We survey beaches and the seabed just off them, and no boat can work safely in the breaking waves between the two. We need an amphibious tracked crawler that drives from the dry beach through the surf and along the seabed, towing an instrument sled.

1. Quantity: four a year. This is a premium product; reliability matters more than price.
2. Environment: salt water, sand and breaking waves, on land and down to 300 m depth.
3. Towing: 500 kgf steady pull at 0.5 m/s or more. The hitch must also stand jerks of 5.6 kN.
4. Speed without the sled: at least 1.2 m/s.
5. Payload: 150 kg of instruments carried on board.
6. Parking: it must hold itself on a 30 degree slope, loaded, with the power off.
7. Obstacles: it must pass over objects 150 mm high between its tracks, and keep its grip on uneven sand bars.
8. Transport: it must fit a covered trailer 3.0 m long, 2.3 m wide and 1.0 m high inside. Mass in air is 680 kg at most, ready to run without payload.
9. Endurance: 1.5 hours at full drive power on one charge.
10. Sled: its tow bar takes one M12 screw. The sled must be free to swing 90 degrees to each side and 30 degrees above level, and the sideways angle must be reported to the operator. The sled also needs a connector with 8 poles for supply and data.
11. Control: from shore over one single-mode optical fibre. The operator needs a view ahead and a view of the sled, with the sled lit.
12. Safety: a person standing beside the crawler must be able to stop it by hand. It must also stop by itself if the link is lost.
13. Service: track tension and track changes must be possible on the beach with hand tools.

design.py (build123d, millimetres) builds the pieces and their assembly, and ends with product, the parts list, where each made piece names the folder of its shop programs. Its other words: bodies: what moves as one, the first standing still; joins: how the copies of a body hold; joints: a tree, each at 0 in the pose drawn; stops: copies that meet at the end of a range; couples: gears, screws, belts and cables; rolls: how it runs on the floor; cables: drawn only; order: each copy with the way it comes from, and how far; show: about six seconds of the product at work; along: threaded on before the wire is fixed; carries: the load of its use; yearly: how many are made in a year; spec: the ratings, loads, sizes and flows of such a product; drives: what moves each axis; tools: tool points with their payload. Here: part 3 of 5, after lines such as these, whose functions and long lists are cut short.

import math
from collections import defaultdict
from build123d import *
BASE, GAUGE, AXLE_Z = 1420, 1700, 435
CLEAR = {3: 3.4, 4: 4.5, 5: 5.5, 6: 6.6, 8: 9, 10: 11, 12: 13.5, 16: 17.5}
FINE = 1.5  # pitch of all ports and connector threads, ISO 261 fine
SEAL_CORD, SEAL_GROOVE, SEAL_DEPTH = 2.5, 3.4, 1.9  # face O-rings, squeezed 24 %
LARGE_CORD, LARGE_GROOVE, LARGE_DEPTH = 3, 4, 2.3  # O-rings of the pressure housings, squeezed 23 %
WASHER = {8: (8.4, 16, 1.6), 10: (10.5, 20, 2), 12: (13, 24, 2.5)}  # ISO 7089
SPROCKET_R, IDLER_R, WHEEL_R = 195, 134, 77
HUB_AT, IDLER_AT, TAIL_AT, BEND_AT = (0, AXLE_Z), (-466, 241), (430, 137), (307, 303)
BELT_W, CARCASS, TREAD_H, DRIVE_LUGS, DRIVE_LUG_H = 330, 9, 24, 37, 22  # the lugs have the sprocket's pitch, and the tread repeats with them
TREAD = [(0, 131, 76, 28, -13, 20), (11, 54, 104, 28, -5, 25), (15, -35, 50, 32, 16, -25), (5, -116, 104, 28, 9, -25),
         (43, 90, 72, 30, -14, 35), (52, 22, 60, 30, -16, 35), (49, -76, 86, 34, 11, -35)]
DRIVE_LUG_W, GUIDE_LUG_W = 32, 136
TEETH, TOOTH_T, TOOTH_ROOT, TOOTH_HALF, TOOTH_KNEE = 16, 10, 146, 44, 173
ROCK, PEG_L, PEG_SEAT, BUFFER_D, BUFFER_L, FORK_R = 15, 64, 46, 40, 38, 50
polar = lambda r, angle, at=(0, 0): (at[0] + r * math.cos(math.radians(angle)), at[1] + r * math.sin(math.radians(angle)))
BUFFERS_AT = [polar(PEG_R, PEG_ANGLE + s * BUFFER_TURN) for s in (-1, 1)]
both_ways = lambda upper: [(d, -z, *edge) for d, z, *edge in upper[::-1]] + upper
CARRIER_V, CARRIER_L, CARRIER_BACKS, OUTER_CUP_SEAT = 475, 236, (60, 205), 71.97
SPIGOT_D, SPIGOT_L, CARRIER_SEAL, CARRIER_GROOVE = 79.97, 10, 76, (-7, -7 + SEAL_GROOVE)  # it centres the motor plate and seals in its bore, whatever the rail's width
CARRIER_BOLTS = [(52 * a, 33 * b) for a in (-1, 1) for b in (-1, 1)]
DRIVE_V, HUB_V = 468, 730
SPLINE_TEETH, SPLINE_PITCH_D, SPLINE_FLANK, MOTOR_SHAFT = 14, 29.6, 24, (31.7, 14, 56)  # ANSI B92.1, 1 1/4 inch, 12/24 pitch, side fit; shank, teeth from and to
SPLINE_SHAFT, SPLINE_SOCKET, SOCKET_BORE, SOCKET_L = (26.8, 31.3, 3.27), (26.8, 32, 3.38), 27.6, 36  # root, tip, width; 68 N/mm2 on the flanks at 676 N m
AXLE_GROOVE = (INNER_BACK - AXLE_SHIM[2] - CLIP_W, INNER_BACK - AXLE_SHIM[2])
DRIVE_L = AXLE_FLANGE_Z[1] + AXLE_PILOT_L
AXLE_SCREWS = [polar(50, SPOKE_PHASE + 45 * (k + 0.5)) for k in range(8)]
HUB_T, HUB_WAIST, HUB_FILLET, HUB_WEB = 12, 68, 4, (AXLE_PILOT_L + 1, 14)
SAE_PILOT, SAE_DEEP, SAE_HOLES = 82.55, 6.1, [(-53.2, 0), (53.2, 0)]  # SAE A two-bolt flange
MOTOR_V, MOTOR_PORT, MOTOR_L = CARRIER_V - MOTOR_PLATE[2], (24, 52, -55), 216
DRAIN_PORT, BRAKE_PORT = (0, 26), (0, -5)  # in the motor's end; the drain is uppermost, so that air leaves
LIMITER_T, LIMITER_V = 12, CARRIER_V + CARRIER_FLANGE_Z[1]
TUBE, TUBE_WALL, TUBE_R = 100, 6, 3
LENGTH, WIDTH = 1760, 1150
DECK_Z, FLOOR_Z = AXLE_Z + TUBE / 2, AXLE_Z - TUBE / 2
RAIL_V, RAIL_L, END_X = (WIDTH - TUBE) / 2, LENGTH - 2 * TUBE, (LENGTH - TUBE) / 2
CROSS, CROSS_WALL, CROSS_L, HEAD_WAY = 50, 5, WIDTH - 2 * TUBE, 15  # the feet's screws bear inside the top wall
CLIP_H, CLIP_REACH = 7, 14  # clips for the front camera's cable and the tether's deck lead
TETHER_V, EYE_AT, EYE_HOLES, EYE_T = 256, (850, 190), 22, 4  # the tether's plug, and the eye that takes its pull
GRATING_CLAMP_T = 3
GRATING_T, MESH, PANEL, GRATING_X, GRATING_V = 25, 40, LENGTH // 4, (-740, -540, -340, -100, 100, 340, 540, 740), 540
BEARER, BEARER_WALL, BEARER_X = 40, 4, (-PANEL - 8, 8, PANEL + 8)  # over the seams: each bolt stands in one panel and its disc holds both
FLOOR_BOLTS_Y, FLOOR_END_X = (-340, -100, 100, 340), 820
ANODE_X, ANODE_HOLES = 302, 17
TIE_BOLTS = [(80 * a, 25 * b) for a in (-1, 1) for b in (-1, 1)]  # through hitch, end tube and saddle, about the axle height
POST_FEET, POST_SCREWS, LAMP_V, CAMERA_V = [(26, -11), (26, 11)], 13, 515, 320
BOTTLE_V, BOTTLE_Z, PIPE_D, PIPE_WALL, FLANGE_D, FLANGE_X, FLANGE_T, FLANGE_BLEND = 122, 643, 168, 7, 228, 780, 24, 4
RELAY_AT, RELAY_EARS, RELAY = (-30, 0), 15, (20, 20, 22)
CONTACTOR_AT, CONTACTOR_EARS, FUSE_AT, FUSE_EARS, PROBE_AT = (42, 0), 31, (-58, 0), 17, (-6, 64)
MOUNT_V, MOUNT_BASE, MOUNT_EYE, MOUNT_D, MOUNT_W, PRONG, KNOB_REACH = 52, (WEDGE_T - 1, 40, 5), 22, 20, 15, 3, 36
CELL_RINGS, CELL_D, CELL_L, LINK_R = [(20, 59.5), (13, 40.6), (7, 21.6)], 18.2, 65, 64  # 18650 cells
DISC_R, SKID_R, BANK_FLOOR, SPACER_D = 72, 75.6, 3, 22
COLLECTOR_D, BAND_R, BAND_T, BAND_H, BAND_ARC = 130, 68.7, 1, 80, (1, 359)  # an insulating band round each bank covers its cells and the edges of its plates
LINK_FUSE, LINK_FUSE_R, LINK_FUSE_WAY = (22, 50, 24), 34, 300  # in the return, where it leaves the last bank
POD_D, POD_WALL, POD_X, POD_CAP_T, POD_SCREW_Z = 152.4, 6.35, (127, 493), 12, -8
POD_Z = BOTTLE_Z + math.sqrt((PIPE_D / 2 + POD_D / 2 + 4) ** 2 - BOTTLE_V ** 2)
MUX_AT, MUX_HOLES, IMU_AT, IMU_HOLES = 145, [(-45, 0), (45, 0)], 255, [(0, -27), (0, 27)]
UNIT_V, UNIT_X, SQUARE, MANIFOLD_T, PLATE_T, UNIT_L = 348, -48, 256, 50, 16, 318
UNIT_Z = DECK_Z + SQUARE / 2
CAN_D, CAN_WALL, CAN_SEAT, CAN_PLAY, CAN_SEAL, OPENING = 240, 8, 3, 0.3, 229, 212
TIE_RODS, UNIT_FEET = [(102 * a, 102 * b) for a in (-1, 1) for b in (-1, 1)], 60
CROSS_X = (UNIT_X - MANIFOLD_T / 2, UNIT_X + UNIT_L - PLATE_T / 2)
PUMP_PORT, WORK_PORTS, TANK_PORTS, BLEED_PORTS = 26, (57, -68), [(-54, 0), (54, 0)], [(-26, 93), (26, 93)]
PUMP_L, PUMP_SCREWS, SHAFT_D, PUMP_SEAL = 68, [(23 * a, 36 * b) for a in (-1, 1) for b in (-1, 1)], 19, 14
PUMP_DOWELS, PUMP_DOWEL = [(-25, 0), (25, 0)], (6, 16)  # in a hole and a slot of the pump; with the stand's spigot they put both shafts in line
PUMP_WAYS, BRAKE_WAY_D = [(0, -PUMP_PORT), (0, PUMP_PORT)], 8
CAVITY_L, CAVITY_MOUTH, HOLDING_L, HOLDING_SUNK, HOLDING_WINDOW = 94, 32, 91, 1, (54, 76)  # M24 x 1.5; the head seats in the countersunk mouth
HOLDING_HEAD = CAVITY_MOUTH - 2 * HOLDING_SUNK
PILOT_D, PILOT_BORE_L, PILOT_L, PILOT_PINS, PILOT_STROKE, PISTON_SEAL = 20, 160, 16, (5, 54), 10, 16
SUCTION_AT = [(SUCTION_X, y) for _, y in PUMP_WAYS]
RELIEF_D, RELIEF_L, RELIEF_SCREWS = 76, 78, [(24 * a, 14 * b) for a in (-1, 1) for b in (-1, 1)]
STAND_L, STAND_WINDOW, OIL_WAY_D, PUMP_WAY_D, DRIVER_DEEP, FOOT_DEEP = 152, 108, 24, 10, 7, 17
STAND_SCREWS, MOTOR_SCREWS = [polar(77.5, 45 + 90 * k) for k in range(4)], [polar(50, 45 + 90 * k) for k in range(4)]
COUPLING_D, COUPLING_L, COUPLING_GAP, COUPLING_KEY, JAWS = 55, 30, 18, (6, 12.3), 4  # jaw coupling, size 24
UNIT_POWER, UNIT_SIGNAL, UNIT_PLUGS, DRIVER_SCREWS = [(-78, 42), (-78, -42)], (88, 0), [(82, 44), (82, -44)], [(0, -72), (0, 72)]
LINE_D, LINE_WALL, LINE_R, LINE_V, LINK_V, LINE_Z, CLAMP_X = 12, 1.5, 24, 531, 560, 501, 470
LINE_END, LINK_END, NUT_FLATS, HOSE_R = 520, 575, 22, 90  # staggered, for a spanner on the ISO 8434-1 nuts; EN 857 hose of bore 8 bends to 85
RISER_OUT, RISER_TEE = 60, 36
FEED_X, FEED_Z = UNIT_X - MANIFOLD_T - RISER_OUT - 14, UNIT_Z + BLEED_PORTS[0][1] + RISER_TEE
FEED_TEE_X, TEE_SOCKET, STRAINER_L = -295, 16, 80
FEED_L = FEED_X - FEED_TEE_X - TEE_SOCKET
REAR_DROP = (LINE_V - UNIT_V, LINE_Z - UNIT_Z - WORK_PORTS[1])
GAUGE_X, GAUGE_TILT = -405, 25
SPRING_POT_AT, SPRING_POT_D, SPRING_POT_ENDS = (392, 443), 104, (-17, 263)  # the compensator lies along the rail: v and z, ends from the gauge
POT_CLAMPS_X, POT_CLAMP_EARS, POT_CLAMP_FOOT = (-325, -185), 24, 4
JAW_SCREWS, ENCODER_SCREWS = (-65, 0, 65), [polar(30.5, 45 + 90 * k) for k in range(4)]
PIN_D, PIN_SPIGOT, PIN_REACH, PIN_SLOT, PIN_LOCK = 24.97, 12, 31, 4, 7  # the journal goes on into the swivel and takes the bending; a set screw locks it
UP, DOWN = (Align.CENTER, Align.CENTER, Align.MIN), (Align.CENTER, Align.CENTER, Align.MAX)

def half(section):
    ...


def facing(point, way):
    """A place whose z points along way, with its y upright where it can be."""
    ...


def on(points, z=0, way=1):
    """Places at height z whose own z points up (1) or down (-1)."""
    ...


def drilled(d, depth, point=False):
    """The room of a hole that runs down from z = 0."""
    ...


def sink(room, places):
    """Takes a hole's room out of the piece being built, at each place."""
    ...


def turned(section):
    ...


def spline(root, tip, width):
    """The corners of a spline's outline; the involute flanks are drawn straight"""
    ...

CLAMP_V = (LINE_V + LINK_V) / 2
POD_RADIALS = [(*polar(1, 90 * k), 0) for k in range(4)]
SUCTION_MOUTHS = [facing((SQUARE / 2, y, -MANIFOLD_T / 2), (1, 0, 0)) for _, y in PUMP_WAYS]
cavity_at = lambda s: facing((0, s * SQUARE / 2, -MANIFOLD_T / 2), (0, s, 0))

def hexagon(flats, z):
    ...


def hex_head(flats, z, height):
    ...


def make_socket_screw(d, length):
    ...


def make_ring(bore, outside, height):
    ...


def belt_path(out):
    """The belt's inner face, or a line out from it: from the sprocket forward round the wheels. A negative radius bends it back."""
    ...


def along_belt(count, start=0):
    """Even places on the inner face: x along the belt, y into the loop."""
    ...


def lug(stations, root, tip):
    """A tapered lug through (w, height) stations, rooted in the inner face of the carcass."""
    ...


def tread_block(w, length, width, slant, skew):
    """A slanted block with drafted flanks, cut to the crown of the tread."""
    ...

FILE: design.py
def make_track_belt():
    tread = [(along, tread_block(*sizes)) for along, *sizes in TREAD]
    inner = [lug([(s * DRIVE_LUG_W - 14, DRIVE_LUG_H), (s * DRIVE_LUG_W + 14, DRIVE_LUG_H)], 54, 34) for s in (-1, 1)]
    inner += [lug([(s * (GUIDE_LUG_W - 14), 20), (s * GUIDE_LUG_W, 20), (s * (GUIDE_LUG_W + 16), 4)], 34, 14) for s in (-1, 1)]
    leaves = belt_path(0)[0] @ 0 - Vector(HUB_AT)
    mesh = math.radians(90 - 180 / TEETH) - math.atan2(leaves.Y, leaves.X)  # a lug lies midway between two teeth
    with BuildPart() as belt:
        extrude(Face(Wire(belt_path(CARCASS)), [Wire(belt_path(0))]), amount=BELT_W / 2, both=True)
        add([at * block for along, block in tread for at in along_belt(DRIVE_LUGS, mesh * SPROCKET_R + along)])
        extrude(Face(Wire(belt_path(CARCASS + TREAD_H))), amount=BELT_W, both=True, mode=Mode.INTERSECT)  # the blocks' tips follow the bends
        add([at * one for at in along_belt(DRIVE_LUGS, mesh * SPROCKET_R) for one in inner])
    return belt.part


# ================================================================ bought: drives
def make_track_motor():
    """z = 0 is the flange's face; the ports look up, and the brake is at the far end."""
    x, y, z = MOTOR_PORT
    with BuildPart() as motor:
        revolve(half([(0, -MOTOR_L), (96, -MOTOR_L, 4), (96, -166, 2), (88, -166), (88, -144), (92, -144), (92, -104), (86, -104), (86, 0),
                      (SAE_PILOT - 0.05, 0), (SAE_PILOT - 0.05, 6, 0.5), (MOTOR_SHAFT[0] + 0.1, 6), (MOTOR_SHAFT[0] + 0.1, -20), (48.1, -20), (48.1, -70), (0, -70)]), Axis.Z)
        with BuildSketch():
            Ellipse(66, 46)
            Circle(30, mode=Mode.SUBTRACT)
        extrude(amount=-14)
        with Locations((0, y - 13, z)):
            Box(80, 26, 50)
        sink(drilled(CLEAR[12], 14), on(SAE_HOLES))
        sink(drilled(16, 14), [facing((s * x, y, z), (0, 1, 0)) for s in (-1, 1)])
        for d, port in ((16, DRAIN_PORT), (12, BRAKE_PORT)):
            sink(drilled(d, 14), on([port], -MOTOR_L, -1))
    return motor.part


def keyed_shaft(d, z0, z1, key, key_at, rotor):
    """A shaft with its fitted key toward +x: key is (width, length, height over the shaft), rotor (diameter, from, to)."""
    with BuildPart() as shaft:
        revolve(half([(0, z0), (d - 0.03, z0, 0.6), (d - 0.03, z1, 0.6), (0, z1)]), Axis.Z)
        revolve(half([(0, rotor[1]), (rotor[0], rotor[1]), (rotor[0], rotor[2]), (0, rotor[2])]), Axis.Z)
        with BuildSketch(Plane.YZ):
            with Locations((0, key_at)):
                SlotOverall(key[1], key[0] - 0.03, rotation=90)
        extrude(amount=d / 2 + key[2])
    return shaft.part


def make_track_motor_shaft():
    d, start, end = MOTOR_SHAFT
    with BuildPart() as shaft:
        revolve(half([(0, -69.9), (48, -69.9), (48, -20.1), (d, -20.1), (d, start), (0, start)]), Axis.Z)
        with BuildSketch(Plane.XY.offset(start)):
            Polygon(*spline(*SPLINE_SHAFT), align=None)
        extrude(amount=end - start)
    return shaft.part


def make_pump():
    with BuildPart() as pump:
        with BuildSketch():
            RectangleRounded(66, 92, 10)
        extrude(amount=PUMP_L)
        sink(drilled(SHAFT_D + 0.1, 60), on([(0, 0)], PUMP_L))
        sink(drilled(36.1, 24), on([(0, 0)], PUMP_L - 26))
        sink(drilled(CLEAR[8], PUMP_L), on(PUMP_SCREWS, PUMP_L))
        sink(drilled(10, 12), on([(0, -PUMP_PORT), (0, PUMP_PORT)], 0, -1))
        with BuildSketch():
            with Locations(PUMP_DOWELS[0]):
                Circle((PUMP_DOWEL[0] + 0.03) / 2)
            with Locations(PUMP_DOWELS[1]):
                SlotCenterToCenter(2, PUMP_DOWEL[0] + 0.03)
        extrude(amount=10, mode=Mode.SUBTRACT)
    return pump.part


def make_relief_block():
    with BuildPart() as block:
        revolve(half([(0, 0), (RELIEF_D, 0, 0.5), (RELIEF_D, RELIEF_L, 4), (0, RELIEF_L)]), Axis.Z)
        sink(drilled(CLEAR[6], RELIEF_L), on(RELIEF_SCREWS, RELIEF_L))
        sink(drilled(10, 12), on([(0, -PUMP_PORT), (0, PUMP_PORT)], 0, -1))
        for d, depth in ((BRAKE_WAY_D, RELIEF_L / 2), (12, 14)):
            sink(drilled(d, depth), on([(0, 0)], RELIEF_L))
    return block.part


def make_holding_valve():
    """z = 0 is the sunk head; the nose opens to the pump, and the windows in the waist to the work port. The poppet isn't drawn"""
    land, (near, far) = 24 - FINE - 0.06, HOLDING_WINDOW
    with BuildPart() as valve:
        revolve(half([(11, -HOLDING_L), (land, -HOLDING_L, 1), (land, -far - 5), (17, -far - 3), (17, 5 - near), (land, 7 - near), (land, -16), (24, -15),
                      (24, (24 - HOLDING_HEAD) / 2), (HOLDING_HEAD, 0), (0, 0), (0, -near), (11, -near)]), Axis.Z)
        extrude(hexagon(12, 0), amount=-8, mode=Mode.SUBTRACT)
        with BuildSketch(Plane.XZ):
            with Locations((0, -(near + far) / 2)):
                SlotOverall(far - near, 10, rotation=90)
        extrude(amount=land, both=True, mode=Mode.SUBTRACT)
        with BuildSketch(Plane.XY.offset(-HOLDING_L)):  # two fingers end the pilot piston's stroke
            Circle(PILOT_D / 2 - 1)
            Rectangle(12, PILOT_D, mode=Mode.SUBTRACT)
        extrude(amount=HOLDING_SUNK + HOLDING_L + PILOT_STROKE + (PILOT_L - SQUARE) / 2)
    return valve.part


def make_pilot_piston():
    pin, length = PILOT_PINS
    groove = [(PILOT_D - 2 * SEAL_DEPTH, SEAL_GROOVE / 2), (PILOT_D - 0.05, SEAL_GROOVE / 2)]
    return turned(both_ways([*groove, (PILOT_D - 0.05, PILOT_L / 2, 0.8), (pin, PILOT_L / 2), (pin, length / 2, 0.5), (0, length / 2)]))


def make_suction_valve():
    with BuildPart() as valve:
        revolve(half([(8, -18), (14, -18, 0.5), (14, -13), (16, -12), (16, 0), (19, 0), (19, 2), (16, 2), (16, 44, 2), (0, 44), (0, 0), (8, 0)]), Axis.Z)
        add(hex_head(17, 2, 7))
    return valve.part


def claws(count, first):
    """Sectors of a jaw coupling; jaws and the spider's teeth are equally wide."""
    spread = 45 / JAWS
    with BuildSketch() as flat:
        with PolarLocations(0, count, first):
            Polygon((0, 0), polar(COUPLING_D, -spread), polar(COUPLING_D, spread), align=None)
        Circle(COUPLING_D / 2, mode=Mode.INTERSECT)
        Circle(16, mode=Mode.SUBTRACT)
    return flat.sketch


def make_coupling():
    """One of the two hubs; z = 0 is the face that its jaws stand on."""
    with BuildPart() as hub:
        revolve(half([(SHAFT_D, -COUPLING_L, 0.5), (COUPLING_D, -COUPLING_L, 1), (COUPLING_D, 0), (SHAFT_D, 0, 0.5)]), Axis.Z)
        extrude(claws(JAWS, 90 / JAWS), amount=COUPLING_GAP - 2)
        Box(*COUPLING_KEY[::-1], COUPLING_L, align=(Align.MIN, Align.CENTER, Align.MAX), mode=Mode.SUBTRACT)  # keyway DIN 6885 6 x 6
        sink(drilled(6, COUPLING_D / 2), [facing((-COUPLING_D / 2, 0, -COUPLING_L / 2), (-1, 0, 0))])  # M6
    return hub.part


def make_coupling_spider():
    with BuildPart() as spider:
        with BuildSketch():
            add(claws(2 * JAWS, 0))
            Circle(16)
            Circle(13.5, mode=Mode.SUBTRACT)
        extrude(amount=COUPLING_GAP / 2 - 2, both=True)
    return spider.part


def make_pump_shaft():
    return keyed_shaft(SHAFT_D, PUMP_L - 59.9, PUMP_L + 30, (6, 22, 2.5), PUMP_L + 17, (36, PUMP_L - 49.9, PUMP_L - 26.1))


def make_pump_motor():
    """z = 0 is the B14 face; the shaft points to -z."""
    with BuildPart() as motor:
        revolve(half([(SHAFT_D + 0.1, -3), (79.96, -3, 0.5), (79.96, 0), (130, 0, 2), (130, 14), (126, 14), (126, 96), (130, 96), (130, 112, 3),
                      (0, 112), (0, 104), (SHAFT_D + 0.1, 104), (SHAFT_D + 0.1, 88), (73, 88), (73, 20), (SHAFT_D + 0.1, 20)]), Axis.Z)
        sink(drilled(6, 12), on(MOTOR_SCREWS, 0, -1))
    return motor.part


def make_pump_motor_shaft():
    return keyed_shaft(SHAFT_D, -40, 103.9, (6, 28, 2.5), -22, (72, 20.1, 87.9))


def eared_box(size, ears, ear_t, screw):
    """A potted module on two mounting ears."""
    with BuildPart() as module:
        with BuildSketch():
            RectangleRounded(*size[:2], 4)
        extrude(amount=size[2])
        with BuildSketch():
            SlotCenterToCenter(2 * ears, 3 * screw, rotation=90)
        extrude(amount=ear_t)
        sink(drilled(CLEAR[screw], ear_t), on([(0, -ears), (0, ears)], ear_t))
    return module.part


def make_motor_driver():
    return eared_box((70, 130, 36), DRIVER_SCREWS[1][1], 4, 4)


def make_contactor():
    return eared_box((46, 48, 62), CONTACTOR_EARS, 5, 5)


def make_fuse():
    return eared_box((18, 22, 44), FUSE_EARS, 5, 5)


def make_link_fuse():
    with BuildPart() as holder:
        with BuildSketch():
            RectangleRounded(*LINK_FUSE[:2], 4)
        extrude(amount=LINK_FUSE[2])
    return holder.part


def make_tap_relay():
    return eared_box(RELAY, RELAY_EARS, 3, 3)


def make_attitude_unit():
    return eared_box((44, 44, 22), IMU_HOLES[1][1], 4, 3)


def make_multiplexer():
    with BuildPart() as box:
        with BuildSketch():
            RectangleRounded(116, 70, 4)
        extrude(amount=32)
        sink(drilled(4, 8), on(MUX_HOLES, 0, -1))
    return box.part


def make_cell_bank():
    with BuildPart() as bank:
        with Locations(*[(*polar(r, 360 * k / count), 0.5) for count, r in CELL_RINGS for k in range(count)]):
            Cylinder(CELL_D / 2, CELL_L, align=UP)
        with Locations((0, 0, 0), (0, 0, CELL_L + 0.5)):
            add(make_ring(SPACER_D + 0.4, COLLECTOR_D, 0.5))  # nickel collector plates
    return bank.part


# ================================================================ bought: connectors and fittings, each with its thread down from z = 0
POWER_TIP, SIGNAL_TIP = 72, 45


def make_power_connector():
    with BuildPart() as connector:
        revolve(half([(0, -13), (24, -13, 0.8), (24, 0), (30, 0), (30, 30), (27, 30), (27, 62), (18, POWER_TIP), (0, POWER_TIP)]), Axis.Z)
        add(hex_head(32, 0, 9))
    return connector.part


def make_locking_sleeve():
    with BuildPart() as sleeve:
        revolve(half([(30, 10), (37, 10, 1), (37, 20), (43, 23), (43, 62, 3), (27.2, 62), (27.2, 30), (30, 30)]), Axis.Z)
        with Locations((0, 0, 20)):
            with PolarLocations(23, 12):
                Cylinder(3.2, 42, align=UP, mode=Mode.SUBTRACT)
    return sleeve.part


def make_signal_connector():
    with BuildPart() as connector:
        revolve(half([(0, -12), (12, -12, 0.6), (12, 0), (15, 0), (15, 14), (17, 14), (17, 34), (11, SIGNAL_TIP), (0, SIGNAL_TIP)]), Axis.Z)
        add(hex_head(17, 0, 7))
    return connector.part


VALVE_BORE = 16


def make_relief_valve():
    """It stays shut under the sea's pressure, and lets the gas of a failing cell out through four windows."""
    with BuildPart() as valve:
        revolve(half([(VALVE_BORE, -13), (24, -13, 0.8), (24, 0), (30, 0), (30, 22, 2), (0, 22), (0, 8), (VALVE_BORE, 8)]), Axis.Z)
        add(hex_head(32, 0, 9))
        Cylinder(VALVE_BORE / 2, 8, align=UP, mode=Mode.SUBTRACT)
        sink(drilled(8, 6), [facing(Vector(way) * 15 + (0, 0, 15), way) for way in POD_RADIALS])
    return valve.part


def make_port_plug():
    with BuildPart() as plug:
        revolve(half([(0, -12), (12, -12, 1), (12, 0), (17, 0), (17, 3, 0.5), (0, 3)]), Axis.Z)
        extrude(hexagon(6, 3), amount=-7, mode=Mode.SUBTRACT)
    return plug.part


def make_tube_fitting():
    with BuildPart() as fitting:
        revolve(half([(9, -12), (16, -12, 0.8), (16, 0), (18, 0), (18, 24), (LINE_D, 24), (LINE_D, 6), (9, 6)]), Axis.Z)
        add([hex_head(22, 0, 7), hex_head(NUT_FLATS, 10, 14)])
        sink(drilled(LINE_D, 18), on([(0, 0)], 24))
        Cylinder(4.5, 30, mode=Mode.SUBTRACT)
    return fitting.part


UNION_TIP = 45


def make_hose_union():
    """The tube ends at z = 0, the hose is swaged on at the tip."""
    with BuildPart() as union:
        revolve(half([(0, -14), (18, -14), (18, 14), (20, 14), (20, UNION_TIP, 1), (0, UNION_TIP)]), Axis.Z)
        add([hex_head(NUT_FLATS, -14, 14), hex_head(19, 4, 7)])
        sink(drilled(LINE_D, 14), on([(0, 0)], -14, -1))
        Cylinder(4.5, 2 * UNION_TIP, mode=Mode.SUBTRACT)
    return union.part


def make_feed_tee():
    """The run lies along z, with a cap nut on its far end; the branch points down."""
    arms = [facing((0, 0, 0), way) for way in ((0, 0, 1), (0, -1, 0), (0, 0, -1))]
    with BuildPart() as tee:
        Box(19, 19, 19)
        with Locations(*arms):
            Cylinder(8, TEE_SOCKET + 4, align=UP)
            add(hex_head(NUT_FLATS, TEE_SOCKET + 4, 14))
        sink(drilled(LINE_D, 18), [arm * Pos(0, 0, TEE_SOCKET + 18) for arm in arms[:2]])
        sink(drilled(9, TEE_SOCKET + 6), [arm * Pos(0, 0, TEE_SOCKET) for arm in arms[:2]])
    return tee.part


def make_feed_strainer():
    """The tube ends at z = 0, the hose goes on at the tip."""
    with BuildPart() as strainer:
        revolve(half([(0, -14), (18, -14), (18, 62), (13, 62), (13, STRAINER_L, 1), (0, STRAINER_L)]), Axis.Z)
        add([hex_head(NUT_FLATS, -14, 14), hex_head(27, 8, 46)])
        sink(drilled(LINE_D, 14), on([(0, 0)], -14, -1))
        Cylinder(3, 2 * STRAINER_L, mode=Mode.SUBTRACT)
    return strainer.part


ELBOW_H, ELBOW_TIP, TEE_TIP = 18, 28, 44
# Hose ends: thread, flats, the ferrule's diameter and the bore.
WORK_END, DRAIN_END, BRAKE_END = (16, 22, 15, 9), (16, 22, 20, 11), (12, 17, 10, 5)


def hose_end(thread, flats, ferrule, bore, tip):
    """Its stud, with a branch for a hose toward +y."""
    body = max(thread, ferrule + 1)
    with BuildPart() as end:
        revolve(half([(0, -12), (thread, -12, 0.8), (thread, 3), (body, 4), (body, tip, 1), (0, tip)]), Axis.Z)
        add(hex_head(flats, 0, 7))
        with Locations(facing((0, 0, ELBOW_H), (0, 1, 0))):
            Cylinder(ferrule / 2, ELBOW_TIP, align=UP)
            Cylinder(bore / 2 - 0.1, ELBOW_TIP, align=UP, mode=Mode.SUBTRACT)
    return end.part


def make_hose_elbow(thread, flats, ferrule, bore):
    with BuildPart() as elbow:
        add(hose_end(thread, flats, ferrule, bore, ELBOW_H + ferrule / 2 + 1.5))
        sink(drilled(bore, ELBOW_H + 12 + bore / 2), on([(0, 0)], -12, -1))
    return elbow.part


def make_hose_tee(thread, flats, ferrule, bore):
    with BuildPart() as tee:
        add(hose_end(thread, flats, ferrule, bore, TEE_TIP))
        sink(drilled(bore, TEE_TIP + 12), on([(0, 0)], TEE_TIP))
    return tee.part


def make_fill_coupling():
    with BuildPart() as coupling:
        revolve(half([(0, -12), (16, -12, 0.8), (16, 95), (22, 95), (22, 130, 2), (0, 130)]), Axis.Z)
        add([hex_head(22, 0, 10), hex_head(22, 30, 24), hex_head(19, 62, 22)])
    return coupling.part


KNOB_UP = 99


def make_bleed_riser():
    """An elbow, a tee for the compensator and a needle valve, one above the other."""
    with BuildPart() as riser:
        revolve(half([(0, -12), (12, -12, 0.6), (12, 0), (14, 0), (14, RISER_OUT), (0, RISER_OUT)]), Axis.Z)
        add(hex_head(19, 0, 9))
        with Locations(facing((0, 0, RISER_OUT), (0, 1, 0))):
            add(turned([(0, -11), (18, -11, 2), (18, 150), (10, 156), (10, 168, 2), (0, 168)]))
            add([hex_head(27, 22, 26), hex_head(27, 52, 12), hex_head(22, 84, 28), hex_head(19, 124, 22)])
        with Locations((0, RISER_TEE, RISER_OUT)):
            add(hex_head(19, 0, 28))
        sink(drilled(LINE_D, 14), on([(0, RISER_TEE)], RISER_OUT + 28))
        sink(drilled(12, 40), [facing((-20, KNOB_UP, RISER_OUT), (-1, 0, 0))])
    return riser.part


def make_bleed_knob():
    return turned([(0, -11), (12, -11), (12, 45), (24, 45, 1), (24, 63, 3), (0, 63)])


def make_cable_clip():
    """The cable runs along x; z = 0 is under the foot."""
    with BuildPart() as clip:
        with BuildSketch(Plane.YZ):
            Rectangle(CLIP_REACH + 7, 3, align=(Align.MAX, Align.MIN))
            with Locations((0, CLIP_H)):
                Circle(CLIP_H - 0.5)
                Circle(3.5, mode=Mode.SUBTRACT)
        extrude(amount=6, both=True)
        sink(drilled(CLEAR[5], 3), on([(0, -CLIP_REACH)], 3))
    return clip.part


def make_flange_nut():
    with BuildPart() as nut:
        add(hex_head(15, 0, 13.5))
        Cylinder(10.9, 1.5, align=UP)
        Cylinder(5, 13.5, align=UP, mode=Mode.SUBTRACT)  # M10
    return nut.part


def make_leak_probe():
    return turned([(0, 0), (8, 0), (8, 10, 1), (0, 10)])


def make_tube_clamp():
    """One half of a twin clamp; the tubes run along x at z = 0."""
    with BuildPart() as clamp:
        Box(30, 53, LINE_Z - DECK_Z, align=UP)
        sink(drilled(LINE_D, 30), [facing((15, s * (LINK_V - LINE_V) / 2, 0), (1, 0, 0)) for s in (-1, 1)])
        Cylinder(CLEAR[6] / 2, 40, mode=Mode.SUBTRACT)
    return clamp.part


GAUGE_SEAT, POT_TAIL = facing((0, 62, 0), (0, 1, 0)), -40


def make_compensator():
    """z runs from the gauge to the rear: hose tail, oil end, diaphragm flange and spring case."""
    d, (front, rear) = SPRING_POT_D, SPRING_POT_ENDS
    with BuildPart() as pot:
        revolve(half([(0, POT_TAIL), (13, POT_TAIL, 1), (13, front), (d, front, 3), (d, 44), (d + 6, 44), (d + 6, 58), (d, 58), (d, rear, 3), (0, rear)]), Axis.Z)
        with Locations(GAUGE_SEAT):
            Cylinder(12, 20, align=DOWN)
        sink(drilled(12, 12), [GAUGE_SEAT])
    return pot.part


def make_compensator_clamp():
    """Its foot lies toward +x, against the rail."""
    reach = CARRIER_V - SPRING_POT_AT[0]
    with BuildPart() as clamp:
        with BuildSketch():
            Circle(SPRING_POT_D / 2 + 3)
            Rectangle(reach, 10, align=(Align.MIN, Align.CENTER))
            Circle(SPRING_POT_D / 2, mode=Mode.SUBTRACT)
        extrude(amount=10, both=True)
        with Locations((reach, 0, 0)):
            Box(POT_CLAMP_FOOT, 24, 2 * POT_CLAMP_EARS + 20, align=(Align.MAX, Align.CENTER, Align.CENTER))
        sink(drilled(CLEAR[6], POT_CLAMP_FOOT), [facing((reach, 0, s * POT_CLAMP_EARS), (1, 0, 0)) for s in (-1, 1)])
    return clamp.part


def make_gauge_case():
    with BuildPart() as case:
        revolve(half([(0, -10), (12, -10, 0.6), (12, 0), (14, 0), (14, 6), (70, 6, 2), (70, 20), (78, 20), (78, 25, 1.5), (66, 25), (66, 20), (0, 20)]), Axis.Z)
        extrude(hexagon(14, 0), amount=6)
    return case.part


def make_gauge_dial():
    with BuildPart() as dial:
        with BuildSketch(Plane.XY.offset(20)):
            Circle(32.9)
            with PolarLocations(26, 11, -45, 270, endpoint=True):
                Rectangle(6, 1.2, mode=Mode.SUBTRACT)
            Polygon((-8, -2), (21, 0), (-8, 2), align=None, rotation=160, mode=Mode.SUBTRACT)  # the pointer
        extrude(amount=0.5)
    return dial.part


# ================================================================ bought: deck fittings and sensors
def make_grating():
    cell = Wire.make_rect(MESH - 7, MESH - 7)
    cells = [Pos(MESH * i, MESH * (j + 0.5)) * cell for i in range(-5, 6) for j in range(-14, 14)]
    comb = [(x + dx, WIDTH / 2 - dy) for x in range(-PANEL // 2, PANEL // 2, MESH // 2) for dx, dy in ((2.5, 0), (2.5, 12), (17.5, 12), (17.5, 0))]
    side = [(-PANEL / 2, WIDTH / 2), *comb, (PANEL / 2, WIDTH / 2)]
    with BuildPart() as grating:
        extrude(Face(Wire.make_polygon([(x, -y) for x, y in side] + side[::-1]), cells), amount=GRATING_T, dir=(0, 0, 1), clean=False)
    return grating.part


def make_anode():
    with BuildPart() as anode:
        for z, scale_by in ((0, 1), (9, 0.92), (16, 0.66)):
            with BuildSketch(Plane.XY.offset(z)):
                Ellipse(56 * scale_by, 24 * scale_by)
        loft()
        sink(drilled(CLEAR[6], 16), on([(-ANODE_HOLES, 0), (ANODE_HOLES, 0)], 16))
        sink(drilled(14, 10), on([(-ANODE_HOLES, 0), (ANODE_HOLES, 0)], 16))
    return anode.part


def make_cap_anode():
    return turned([(CLEAR[6], 0), (30, 0), (30, 10, 3), (11, 10), (11, 4), (CLEAR[6], 4)])


def make_tether_eye():
    with BuildPart() as eye:
        with BuildSketch():
            SlotCenterToCenter(2 * EYE_HOLES, 20, rotation=90)
        extrude(amount=EYE_T)
        with BuildSketch(Plane.XY.offset(EYE_T)):
            with Locations((0, 12)):
                Circle(3)
        revolve(axis=Axis((0, 0, EYE_T), (1, 0, 0)), revolution_arc=180)
        sink(drilled(CLEAR[6], EYE_T), on([(0, -EYE_HOLES), (0, EYE_HOLES)], EYE_T))
    return eye.part


def make_band_clamp():
    """One stainless band round all three bottles, with its screw housing on top."""
    bottles = [(Vector(BOTTLE_V, BOTTLE_Z), PIPE_D / 2), (Vector(0, POD_Z), POD_D / 2), (Vector(-BOTTLE_V, BOTTLE_Z), PIPE_D / 2)]
    loops = []
    for out in (0.8, 0):
        runs = []
        for (a, ra), (b, rb) in zip(bottles, bottles[1:] + bottles[:1]):
            normal = (b - a).normalized().rotate(Axis.Z, -math.degrees(math.acos((ra - rb) / (b - a).length)))
            runs.append((a + normal * (ra + out), b + normal * (rb + out)))
        loops.append(Wire([e for (a, b), (c, _) in zip(runs, runs[1:] + runs[:1]) for e in (Edge.make_line(a, b), Edge.make_tangent_arc(b, b - a, c))]))
    with BuildPart() as band:
        extrude(Face(loops[0], loops[1:]), amount=7, both=True)
        with Locations((0, POD_Z + POD_D / 2 + 5.2, 0)):
            Box(22, 10, 14)
            Cylinder(3.5, 40, rotation=(0, 90, 0))
    return band.part


BACK_HOLES = [(-POST_SCREWS, 0), (POST_SCREWS, 0)]


LAMP_SIDE, LAMP_L, LAMP_UP, LAMP_FRAME_T, LAMP_WINDOW, LAMP_SCREW_PITCH = 68, 52, 10, 8, 44, 11.6


def make_lamp():
    """A box with a screwed frame round its square window."""
    frame = [p for k in range(4) for p in (Rot(0, 0, 90 * k) * Pos(2.5 * LAMP_SCREW_PITCH, (j - 2.5) * LAMP_SCREW_PITCH, LAMP_L) for j in range(5))]
    with BuildPart() as lamp:
        for z, side, length in ((0, LAMP_SIDE, LAMP_L - LAMP_FRAME_T - 0.6), (LAMP_L - LAMP_FRAME_T - 0.6, LAMP_SIDE - 1.2, 0.6), (LAMP_L - LAMP_FRAME_T, LAMP_SIDE, LAMP_FRAME_T)):
            with BuildSketch(Plane((0, LAMP_UP, z))):
                RectangleRounded(side, side, 3)
            extrude(amount=length)
        with BuildSketch(Plane((0, LAMP_UP, LAMP_L))):
            RectangleRounded(LAMP_WINDOW, LAMP_WINDOW, 4)
        extrude(amount=-4, mode=Mode.SUBTRACT)
        add([Pos(0, LAMP_UP) * at * make_socket_screw(3, 6) for at in frame])
        sink(drilled(3, 5), [facing((s * LAMP_SIDE / 2, LAMP_UP + y, 36), (s, 0, 0)) for s in (-1, 1) for y in (-22, -10, 10, 22)])
        sink(drilled(5, 10), on(BACK_HOLES, 0, -1))
    return lamp.part


def make_lamp_led():
    with BuildPart() as led:
        with Locations((0, LAMP_UP, LAMP_L - 4)):
            Cylinder(LAMP_WINDOW / 2 - 2, 2, align=UP)
    return led.part


def make_camera():
    with BuildPart() as camera:
        revolve(half([(0, 0), (48, 0, 1), (48, 8, 1), (42, 8), (42, 11), (45, 11, 0.5), (45, 16, 0.5), (42, 16), (42, 52), (0, 52)]), Axis.Z)
        sink(drilled(5, 10), on(BACK_HOLES, 0, -1))
    return camera.part

def make_camera_bezel():
    with BuildPart() as bezel:
        revolve(half([(0, 52), (44, 52, 1), (44, 82, 2), (32, 82), (28, 76), (0, 76)]), Axis.Z)
        add(hex_head(45, 58, 18))
    return bezel.part


def make_stop_button():
    with BuildPart() as case:
        revolve(half([(0, 0), (44, 0, 1), (44, 34, 2), (14, 34), (14, 24), (0, 24)]), Axis.Z)
        sink(drilled(5, 10), on(BACK_HOLES, 0, -1))
    return case.part


def make_stop_knob():
    return turned([(0, 24), (14, 24), (14, 44), (40, 44, 1), (40, 54, 5), (0, 54)])


def make_camera_mount():
    """Three prongs on an adhesive foot; the thumb screw runs along y."""
    with BuildPart() as mount:
        with BuildSketch():
            RectangleRounded(*MOUNT_BASE[:2], 5)
        extrude(amount=MOUNT_BASE[2])
        for y in (-2 * PRONG, 0, 2 * PRONG):
            with BuildSketch(Plane.XZ.offset(y)):
                Rectangle(MOUNT_D, MOUNT_EYE, align=(Align.CENTER, Align.MIN))
                with Locations((0, MOUNT_EYE)):
                    Circle(MOUNT_D / 2)
                    Circle(CLEAR[5] / 2, mode=Mode.SUBTRACT)
            extrude(amount=PRONG / 2, both=True)
    return mount.part


def make_thumb_screw():
    """z = 0 bears on the mount."""
    reach = KNOB_REACH - MOUNT_W / 2
    with BuildPart() as screw:
        revolve(half([(0, -MOUNT_W - 4), (5, -MOUNT_W - 4), (5, 0), (11, 0), (11, reach, 1), (0, reach)]), Axis.Z)
        with BuildSketch(Plane.XY.offset(reach)):
            with PolarLocations(0, 2, 45, 180):
                SlotOverall(MOUNT_D + 4, 7)
        extrude(amount=-11)
    return screw.part


def make_cap_nut():
    with BuildPart() as nut:
        add(hex_head(8, 0, 4))
        with Locations((0, 0, 4)):
            Sphere(3.8)
        sink(drilled(5, 5), on([(0, 0)], 0, -1))
    return nut.part


ENCODER_PLUG = (-42, 0, 98)


def make_encoder():
    with BuildPart() as encoder:
        revolve(half([(10.1, 0), (70, 0), (70, 6, 0.5), (52, 6), (52, 40), (56, 40, 0.5), (56, 50, 0.5), (52, 50), (52, 94), (54, 94), (54, 110, 2), (0, 110),
                      (0, 30), (10.1, 30)]), Axis.Z)
        with Locations(facing(ENCODER_PLUG, (1, 0, 0))):
            Cylinder(8, 20, align=UP)
        sink(drilled(CLEAR[4], 6), on(ENCODER_SCREWS, 6))
    return encoder.part


def make_encoder_shaft():
    with BuildPart() as shaft:
        revolve(half([(0, -4), (10, -4), (10, 29.9), (0, 29.9)]), Axis.Z)
        Box(8, PIN_SLOT - 0.05, 8.5, align=DOWN)
    return shaft.part


def make_sled_plug():
    return turned([(0, 0), (14, 0), (22, 12), (22, 48, 1), (16, 48), (16, 40), (0, 40)])


# ================================================================ where each copy lies, on which body, and the order of assembly
PLACES, BODIES = defaultdict(list), defaultdict(list, chassis=[])
JOINS, JOINTS, STOPS, COUPLES, DRIVES, ORDER, CABLES, ROLLERS = [], [], [], [], [], [], [], []
X, Y, Z = Vector(1, 0, 0), Vector(0, 1, 0), Vector(0, 0, 1)
SIDES = {-1: "left", 1: "right"}
benches = [ORDER]
AXLE_PEAK = 676  # N m: 250 cm3 at 200 bar, 85 % efficient


def put(piece, at, body="chassis"):
    PLACES[piece].append(at)
    BODIES[body].append(name := f"{piece}-{len(PLACES[piece])}")
    return name


def step(names, way=None, travel=0, **more):
    how = {"from": [round(c, 5) for c in Vector(way).normalized()], "travel": travel} if way is not None else {}
    benches[-1].append({"put": names, **how, **more})
    return names


def fit(piece, at, way=None, travel=0, body="chassis", **more):
    return step([put(piece, at, body)], way, travel, **more)[0]


def axial(piece, places, travel, body="chassis", sense=1):
    """Copies that go in along their own z, as screws, nuts and caps do."""
    return step([put(piece, at, body) for at in places], Plane(places[0]).z_dir * sense, travel)


def screws(kind, d, length, places, body="chassis"):
    return axial(f"{kind} M{d}x{length}", places, length + 4, body)


def washed_screws(kind, d, length, places, body="chassis"):
    axial(f"Washer M{d}", places, 10, body)
    return screws(kind, d, length, [at * Pos(0, 0, WASHER[d][2]) for at in places], body)


def bench():
    benches.append([])


def finish(group, way=None, travel=0, **more):
    steps = benches.pop()
    benches[-1].append({"group": group, "steps": steps})
    step([f"@{group}"], way, travel, **more)


def join(how, one, *others):
    JOINS.extend([one, other, how] for other in others)


def hinge(name, parent, at, axis, **more):
    JOINTS.append({"name": name, "type": "hinge", "on": parent, "moves": name, "at": list(at), "axis": list(axis), **more})


def holes(at, points, z=0, way=1):
    return [at * place for place in on(points, z, way)]


def chassis():
    rails = [fit("Side rail", Pos(0, s * RAIL_V, AXLE_Z) * Rot(0, 0, 90 - 90 * s), *((Y, 100) if s > 0 else ())) for s in SIDES]
    for x in CROSS_X:
        join("weld", fit("Cross tube", Pos(x, 0, DECK_Z - CROSS / 2), Z, 60), *rails)  # TIG
    for x in BEARER_X:
        join("weld", fit("Floor bearer", Pos(x, 0, FLOOR_Z + BEARER / 2), -Z, 50), *rails)
    for e in (-1, 1):
        end = fit("End tube", Pos(e * END_X, 0, AXLE_Z) * Rot(0, 0, 90 - 90 * e), X * e, 60)
        join("weld", end, *rails)  # in a jig that pins the carriers' bores in line; the seam on the outside is dressed flush
        join("weld", end, *axial("Crush sleeve", holes(facing((e * END_X, 0, AXLE_Z), X * e), TIE_BOLTS), TUBE + 10))  # dressed flush
    for s in SIDES:
        for e in (-1, 1):
            at = facing((e * ANODE_X, s * WIDTH / 2, AXLE_Z), Y * s)
            axial("Anode", [at], 30)
            screws("Socket screw", 6, 12, holes(at, [(-ANODE_HOLES, 0), (ANODE_HOLES, 0)], 6))


def floor():
    for x, s in zip(CROSS_X, SIDES):
        clip = Pos(x, s * CLIP_REACH, DECK_Z) * Rot(0, 0, 90 - 90 * s)
        fit("Cable clip", clip, Z, 20)
        screws("Socket screw", 5, 8, holes(clip, [(0, -CLIP_REACH)], 3))
    for k in range(LENGTH // PANEL):
        fit("Grating", Pos((k + 0.5) * PANEL - LENGTH / 2, 0, FLOOR_Z - GRATING_T), -Z, 60)
    rim = [(x, s * GRATING_V) for x in GRATING_X for s in SIDES] + [(e * FLOOR_END_X, y) for e in (-1, 1) for y in FLOOR_BOLTS_Y]
    seams = [(x, y) for x in BEARER_X for y in FLOOR_BOLTS_Y]
    axial("Grating washer", on(rim + seams, FLOOR_Z - GRATING_T, -1), 20)
    for spots, length in ((rim, 35), (seams, 80)):
        screws("Hex bolt", 6, length, on(spots, FLOOR_Z - GRATING_T - GRATING_CLAMP_T, -1))
    for y in FLOOR_BOLTS_Y:
        step([put("Lock nut M6", Pos(x, y, FLOOR_Z + BEARER)) for x in BEARER_X], path=[[0, 0, 20], [0, -y, 0], [0, 0, 300]])


def compensator(s):
    """It is rolled in its clamps until the gauge looks up and a little outboard."""
    v, z = SPRING_POT_AT
    bench()
    at = facing((GAUGE_X, s * v, z), X) * Rot(0, 0, -s * GAUGE_TILT)
    pot = fit("Compensator", at)
    clamps = [facing((x, s * v, z), X) * Rot(0, 0, 90 - 90 * s) for x in POT_CLAMPS_X]
    for clamp in clamps:
        join("clamp", *axial("Compensator clamp", [clamp], SPRING_POT_ENDS[1]), pot)
    join("glue", *step([put(piece, at * GAUGE_SEAT * Rot(0, 0, 90 * s)) for piece in ("Gauge case", "Gauge dial")], Plane(at * GAUGE_SEAT).z_dir, 20))
    finish(f"{SIDES[s]} compensator", Z, 110)
    screws("Hex bolt", 6, 12, [facing((x + e * POT_CLAMP_EARS, s * (CARRIER_V - POT_CLAMP_FOOT), z), -Y * s) for x in POT_CLAMPS_X for e in (-1, 1)])


def unit_at(s, z=0):
    """The frame of a power unit: z to the rear, y up."""
    return facing((UNIT_X + z, s * UNIT_V, UNIT_Z), X)


def power_unit(s):
    at, rotor = unit_at(s), f"{SIDES[s]} pump"
    bench()
    manifold = fit("Manifold", at)
    middle, shuttle = at * cavity_at(1) * Pos(0, 0, -SQUARE / 2), f"{SIDES[s]} pilot piston"
    bench()
    piston = fit("Pilot piston", middle, body=shuttle)
    ring = fit("Pilot piston seal", middle, Z, 40, shuttle)
    finish(f"{shuttle} with its seal", Z, SQUARE / 2 + 40)
    JOINTS.append({"name": shuttle, "type": "slide", "on": "chassis", "moves": shuttle, "at": list(middle.position), "axis": list(Z),
                   "range": [-PILOT_STROKE, PILOT_STROKE], "holds_by": [ring, manifold]})  # the oil moves it, and its pin lifts a poppet
    for way in (1, -1):
        valve = axial("Holding valve", [at * cavity_at(way) * Pos(0, 0, -HOLDING_SUNK)], SQUARE / 2)[0]
        STOPS.append({"joint": shuttle, "at": way * PILOT_STROKE, "between": [piston, valve]})
    axial("Suction valve", holes(at, SUCTION_AT), 30)
    axial("Gallery plug", [at * mouth * Pos(0, 0, -1) for mouth in SUCTION_MOUTHS], 20)
    axial("Pump port seal", holes(at, PUMP_WAYS, -SEAL_DEPTH / 2), 10)
    join("press", manifold, *axial("Dowel 6x16", holes(at, PUMP_DOWELS, -PUMP_DOWEL[1] / 2), 12))
    step([put("Pump", at), put("Pump shaft", at, rotor)], X, 30)
    screws("Socket screw", 8, 80, holes(at, PUMP_SCREWS, PUMP_L))

    def coupling_hub(e):
        hub = at * Pos(0, 0, STAND_WINDOW + e * COUPLING_GAP / 2) * Rot(90 + 90 * e, 0, 0)
        axial("Coupling", [hub], 40, rotor)
        axial("Set screw M6x12", [hub * facing((0.015 - SHAFT_D / 2 - 12, 0, -COUPLING_L / 2), (-1, 0, 0))], 20, rotor)

    coupling_hub(-1)
    axial("Coupling spider", [at * Pos(0, 0, STAND_WINDOW)], 20, rotor)
    bench()
    fit("Motor stand", at)
    bench()
    motor = step([put("Pump motor", at * Pos(0, 0, STAND_L)), put("Pump motor shaft", at * Pos(0, 0, STAND_L), rotor)])
    coupling_hub(1)
    finish(f"{SIDES[s]} motor with its hub", X, 60)
    screws("Socket screw", 6, 20, holes(at, MOTOR_SCREWS, STAND_L - 12, -1))
    finish(f"{SIDES[s]} motor", X, 160)
    screws("Socket screw", 6, 20, holes(at, STAND_SCREWS, 10))
    axial("Can seal", [unit_at(s, -LARGE_DEPTH / 2)], 280)
    fit("Can front plate", facing((UNIT_X, s * UNIT_V, UNIT_Z), -X), X, 280)
    axial("Tie rod", holes(at, TIE_RODS, UNIT_L + 16), 40)
    axial("Nut M10", holes(at, TIE_RODS, PLATE_T), UNIT_L + 10)
    axial("Can seal", [unit_at(s, PLATE_T - CAN_SEAT - LARGE_DEPTH / 2)], UNIT_L + 10)
    axial("Oil can", [unit_at(s, PLATE_T - CAN_SEAT)], UNIT_L + 10)
    bench()
    back = unit_at(s, UNIT_L) * Rot(0, 0, 90 - 90 * s)
    fit("Can rear plate", back)
    axial("Can seal", holes(back, [(0, 0)], CAN_SEAT - PLATE_T + LARGE_DEPTH / 2, -1), 20)
    axial("Motor driver", holes(back, [(0, 0)], CAN_SEAT - PLATE_T, -1), 20)
    screws("Socket screw", 4, 10, holes(back, DRIVER_SCREWS, CAN_SEAT - PLATE_T - 4, -1))
    power_connectors(holes(back, UNIT_POWER))
    axial("Signal connector", holes(back, [UNIT_SIGNAL, UNIT_PLUGS[s > 0]]), 20)  # the lower one takes the compensator's level sensor
    axial("Port plug", holes(back, [UNIT_PLUGS[s < 0]]), 20)
    finish(f"{SIDES[s]} can lid", X, 70)
    axial("Lock nut M10", holes(at, TIE_RODS, UNIT_L), 25)
    face = lambda points: holes(at, points, -MANIFOLD_T, -1)
    front = lambda out, z: facing((UNIT_X - MANIFOLD_T, s * (UNIT_V + out), UNIT_Z + z), -X)
    fittings = axial("Tube fitting", face([(0, z) for z in WORK_PORTS]), 20)
    axial("Drain tee", [front(*TANK_PORTS[0]) * Rot(0, 0, 180)], 20)
    axial("Fill coupling", [front(*TANK_PORTS[1])], 20)
    axial("Port plug", [front(*BLEED_PORTS[1])], 20)
    knob = facing((UNIT_X - MANIFOLD_T - RISER_OUT, s * (UNIT_V + BLEED_PORTS[0][0]), UNIT_Z + BLEED_PORTS[0][1] + KNOB_UP), Y * s)
    riser, knob = step([put("Bleed riser", front(*BLEED_PORTS[0])), put("Bleed knob", knob)], -X, 20)
    join("press", knob, riser)
    axial("Pump port seal", holes(at, PUMP_WAYS, SEAL_DEPTH / 2 - MANIFOLD_T, -1), 10)
    axial("Relief block", face([(0, 0)]), 140)
    screws("Socket screw", 6, 90, holes(at, RELIEF_SCREWS, -MANIFOLD_T - RELIEF_L, -1))
    axial("Brake tee", [front(0, 0) * Pos(0, 0, RELIEF_L) * Rot(0, 0, 180)], 20)
    finish(f"{SIDES[s]} power unit", Z, 60)
    axial("Socket screw M8x20", on([(x, s * UNIT_V + e * UNIT_FEET) for x in CROSS_X for e in (-1, 1)], DECK_Z - CROSS_WALL, -1), CROSS + 20)
    hinge(rotor, "chassis", (UNIT_X + STAND_L + 50, s * UNIT_V, UNIT_Z), X)
    DRIVES.append({"joint": rotor, "by": motor, "rated": 20, "peak": 28, "speed": 18000})
    return (*fittings, riser)


def sleeved_connector(at, *pieces):
    step([put(piece, at) for piece in pieces], Plane(at).z_dir, 20)


def power_connectors(places):
    """Plus and minus have different keyways, so that no cable goes on the wrong pole."""
    for at, pieces in zip(places, (("Power connector", "Locking sleeve"), ("Return connector", "Return sleeve"))):
        sleeved_connector(at, *pieces)


def pipework(s, fitting_a, fitting_b, riser):
    """The two motors of a side are in series: pump, front motor, link line, rear motor, pump."""
    clamps = [(e * CLAMP_X, s * CLAMP_V) for e in (-1, 1)]
    jaws = step([put("Tube clamp", at) for at in on(clamps, LINE_Z, -1)], Z, 20)
    slope = math.degrees(math.atan2(REAR_DROP[1], s * REAR_DROP[0]))
    rear = fit("Rear line", Pos(0, s * UNIT_V, UNIT_Z + WORK_PORTS[1]) * Rot(slope, 0, 0), path=[[-19, 0, 0], [0, 0, 15], [0, s * 90, 0]])
    front = fit(f"Front line {SIDES[s]}", Pos(), path=[[-22, 0, 0], [0, 0, 60]])
    link = fit("Link line", facing((0, s * LINK_V, LINE_Z), X), Z, 40)
    corner = Vector(FEED_TEE_X, s * (UNIT_V + BLEED_PORTS[0][0]), FEED_Z)
    feed = fit("Feed line", facing(corner + X * (TEE_SOCKET + FEED_L / 2), X), -X, 30)
    tee = fit("Feed tee", facing(corner, X), -X, 30)
    drop = fit("Feed line", facing(corner - Z * (TEE_SOCKET + FEED_L / 2), Z), -Z, 30)
    strainer = fit("Feed strainer", facing(corner - Z * (TEE_SOCKET + FEED_L), -Z), -Z, 18)
    for pipe, fitting in ((front, fitting_a), (rear, fitting_b), (feed, riser), (feed, tee), (drop, tee), (drop, strainer)):
        join("crimp", pipe, fitting)  # here and at the unions a nut swages a cutting ring on, and can be undone
    join("clamp", link, *jaws, *step([put("Tube clamp", at) for at in on(clamps, LINE_Z)], Z, 20))
    screws("Socket screw", 6, 40, on(clamps, 2 * LINE_Z - DECK_Z))
    for pipe, x, v in ((front, -LINE_END, LINE_V), (rear, LINE_END, LINE_V), (link, -LINK_END, LINK_V), (link, LINK_END, LINK_V)):
        join("crimp", pipe, *axial("Hose union", [facing((x, s * v, LINE_Z), X * x)], 18))


def taper_bearing(kind, at, housing, fixed, turning, travel=110):
    cup, cone = step([put(f"{kind} bearing cup", at, fixed), put(f"{kind} bearing cone", at, turning)], Plane(at).z_dir, travel)
    join("press", cup, housing)
    return cone


def cassette_seal(at, housing, fixed, turning, pieces=("Shaft seal", "Seal sleeve"), travel=80):
    case, sleeve = step([put(pieces[0], at, fixed), put(pieces[1], at, turning)], -Plane(at).z_dir, travel)
    join("press", case, housing)
    return sleeve


def axle_unit(e, s, drive):
    out = lambda v, way=1: facing((e * BASE / 2, s * v, AXLE_Z), Y * s * way)
    carrier = axial("Carrier", [out(CARRIER_V) * Rot(0, 0, 90 + 90 * e * s)], 110)[0]  # its flat toward the end tube
    inner = taper_bearing("Inner", out(CARRIER_V + CARRIER_BACKS[0], -1), carrier, "chassis", drive)
    axial("Carrier seal", [out(CARRIER_V + sum(CARRIER_GROOVE) / 2)], 30, sense=-1)  # goes on once the spigot is through the rail
    axial("Motor plate", [out(MOTOR_V)], 30, sense=-1)
    stand = Pos(e * BASE / 2, 0, AXLE_Z) * Plane.XZ.location
    fit("Limiter plate", stand * Pos(0, 0, -s * LIMITER_V - (s > 0) * LIMITER_T), Y * s, 200)
    screws("Hex bolt", 10, 140, holes(out(LIMITER_V + LIMITER_T), CARRIER_BOLTS))
    seats = lambda v: [facing((e * BASE / 2 + u, s * v, AXLE_Z + z), Y * s) for u, z in BUFFERS_AT]
    buffers = axial("Stop buffer", seats(LIMITER_V + LIMITER_T), 20)
    screws("Hex bolt", 12, 50, seats(LIMITER_V + LIMITER_T + BUFFER_L))
    outer = taper_bearing("Outer", out(CARRIER_V + CARRIER_BACKS[1]), carrier, "chassis", drive)
    sleeve = cassette_seal(out(CARRIER_V + CARRIER_L, -1), carrier, "chassis", drive)
    axle = axial("Drive axle", [out(DRIVE_V)], DRIVE_L, drive)[0]  # a tube through the motor plate backs the inner cone
    join("press", axle, inner, outer, sleeve)
    axial("Axle shim", [out(DRIVE_V + AXLE_GROOVE[1])], 90, drive, -1)
    join("snap", *axial("Axle circlip", [out(DRIVE_V + AXLE_GROOVE[1], -1)], 90, drive), axle)
    axial("Hub", [out(HUB_V)], 30, drive)
    for at in holes(out(HUB_V + HUB_T), AXLE_SCREWS):  # each comes in between the flanges
        step([put("Socket screw M10x25", at, drive)], path=[list(Y * s * 29), list((at.position - out(HUB_V + HUB_T).position) * 2)])
    axial("Axle seal", [out(MOTOR_V + SAE_DEEP + SEAL_DEPTH / 2)], 20, sense=-1)
    motor = step([put("Track motor", out(MOTOR_V)), put("Track motor shaft", out(MOTOR_V), drive)], -Y * s, 70)
    screws("Socket screw", 12, 30, holes(out(MOTOR_V - 14), SAE_HOLES, 0, -1))
    for k in (-1, 1):
        axial("Hose elbow", [Pos(e * BASE / 2 + k * MOTOR_PORT[0], s * (MOTOR_V + MOTOR_PORT[2]), AXLE_Z + MOTOR_PORT[1]) * Rot(0, 0, 90 - 90 * s)], 20)
    for piece, port in (("Brake elbow", BRAKE_PORT), ("Drain elbow", DRAIN_PORT)):
        step([put(piece, out(MOTOR_V - MOTOR_L, -1) * Pos(port) * Rot(0, 0, 90 * e * s))], path=[list(Y * s * -20), [0, 0, 150]])
    hinge(drive, "chassis", out(CARRIER_V + 150).position, Y)
    DRIVES.append({"joint": drive, "by": motor, "rated": 295, "peak": AXLE_PEAK, "speed": 414, "brake": True})
    return buffers
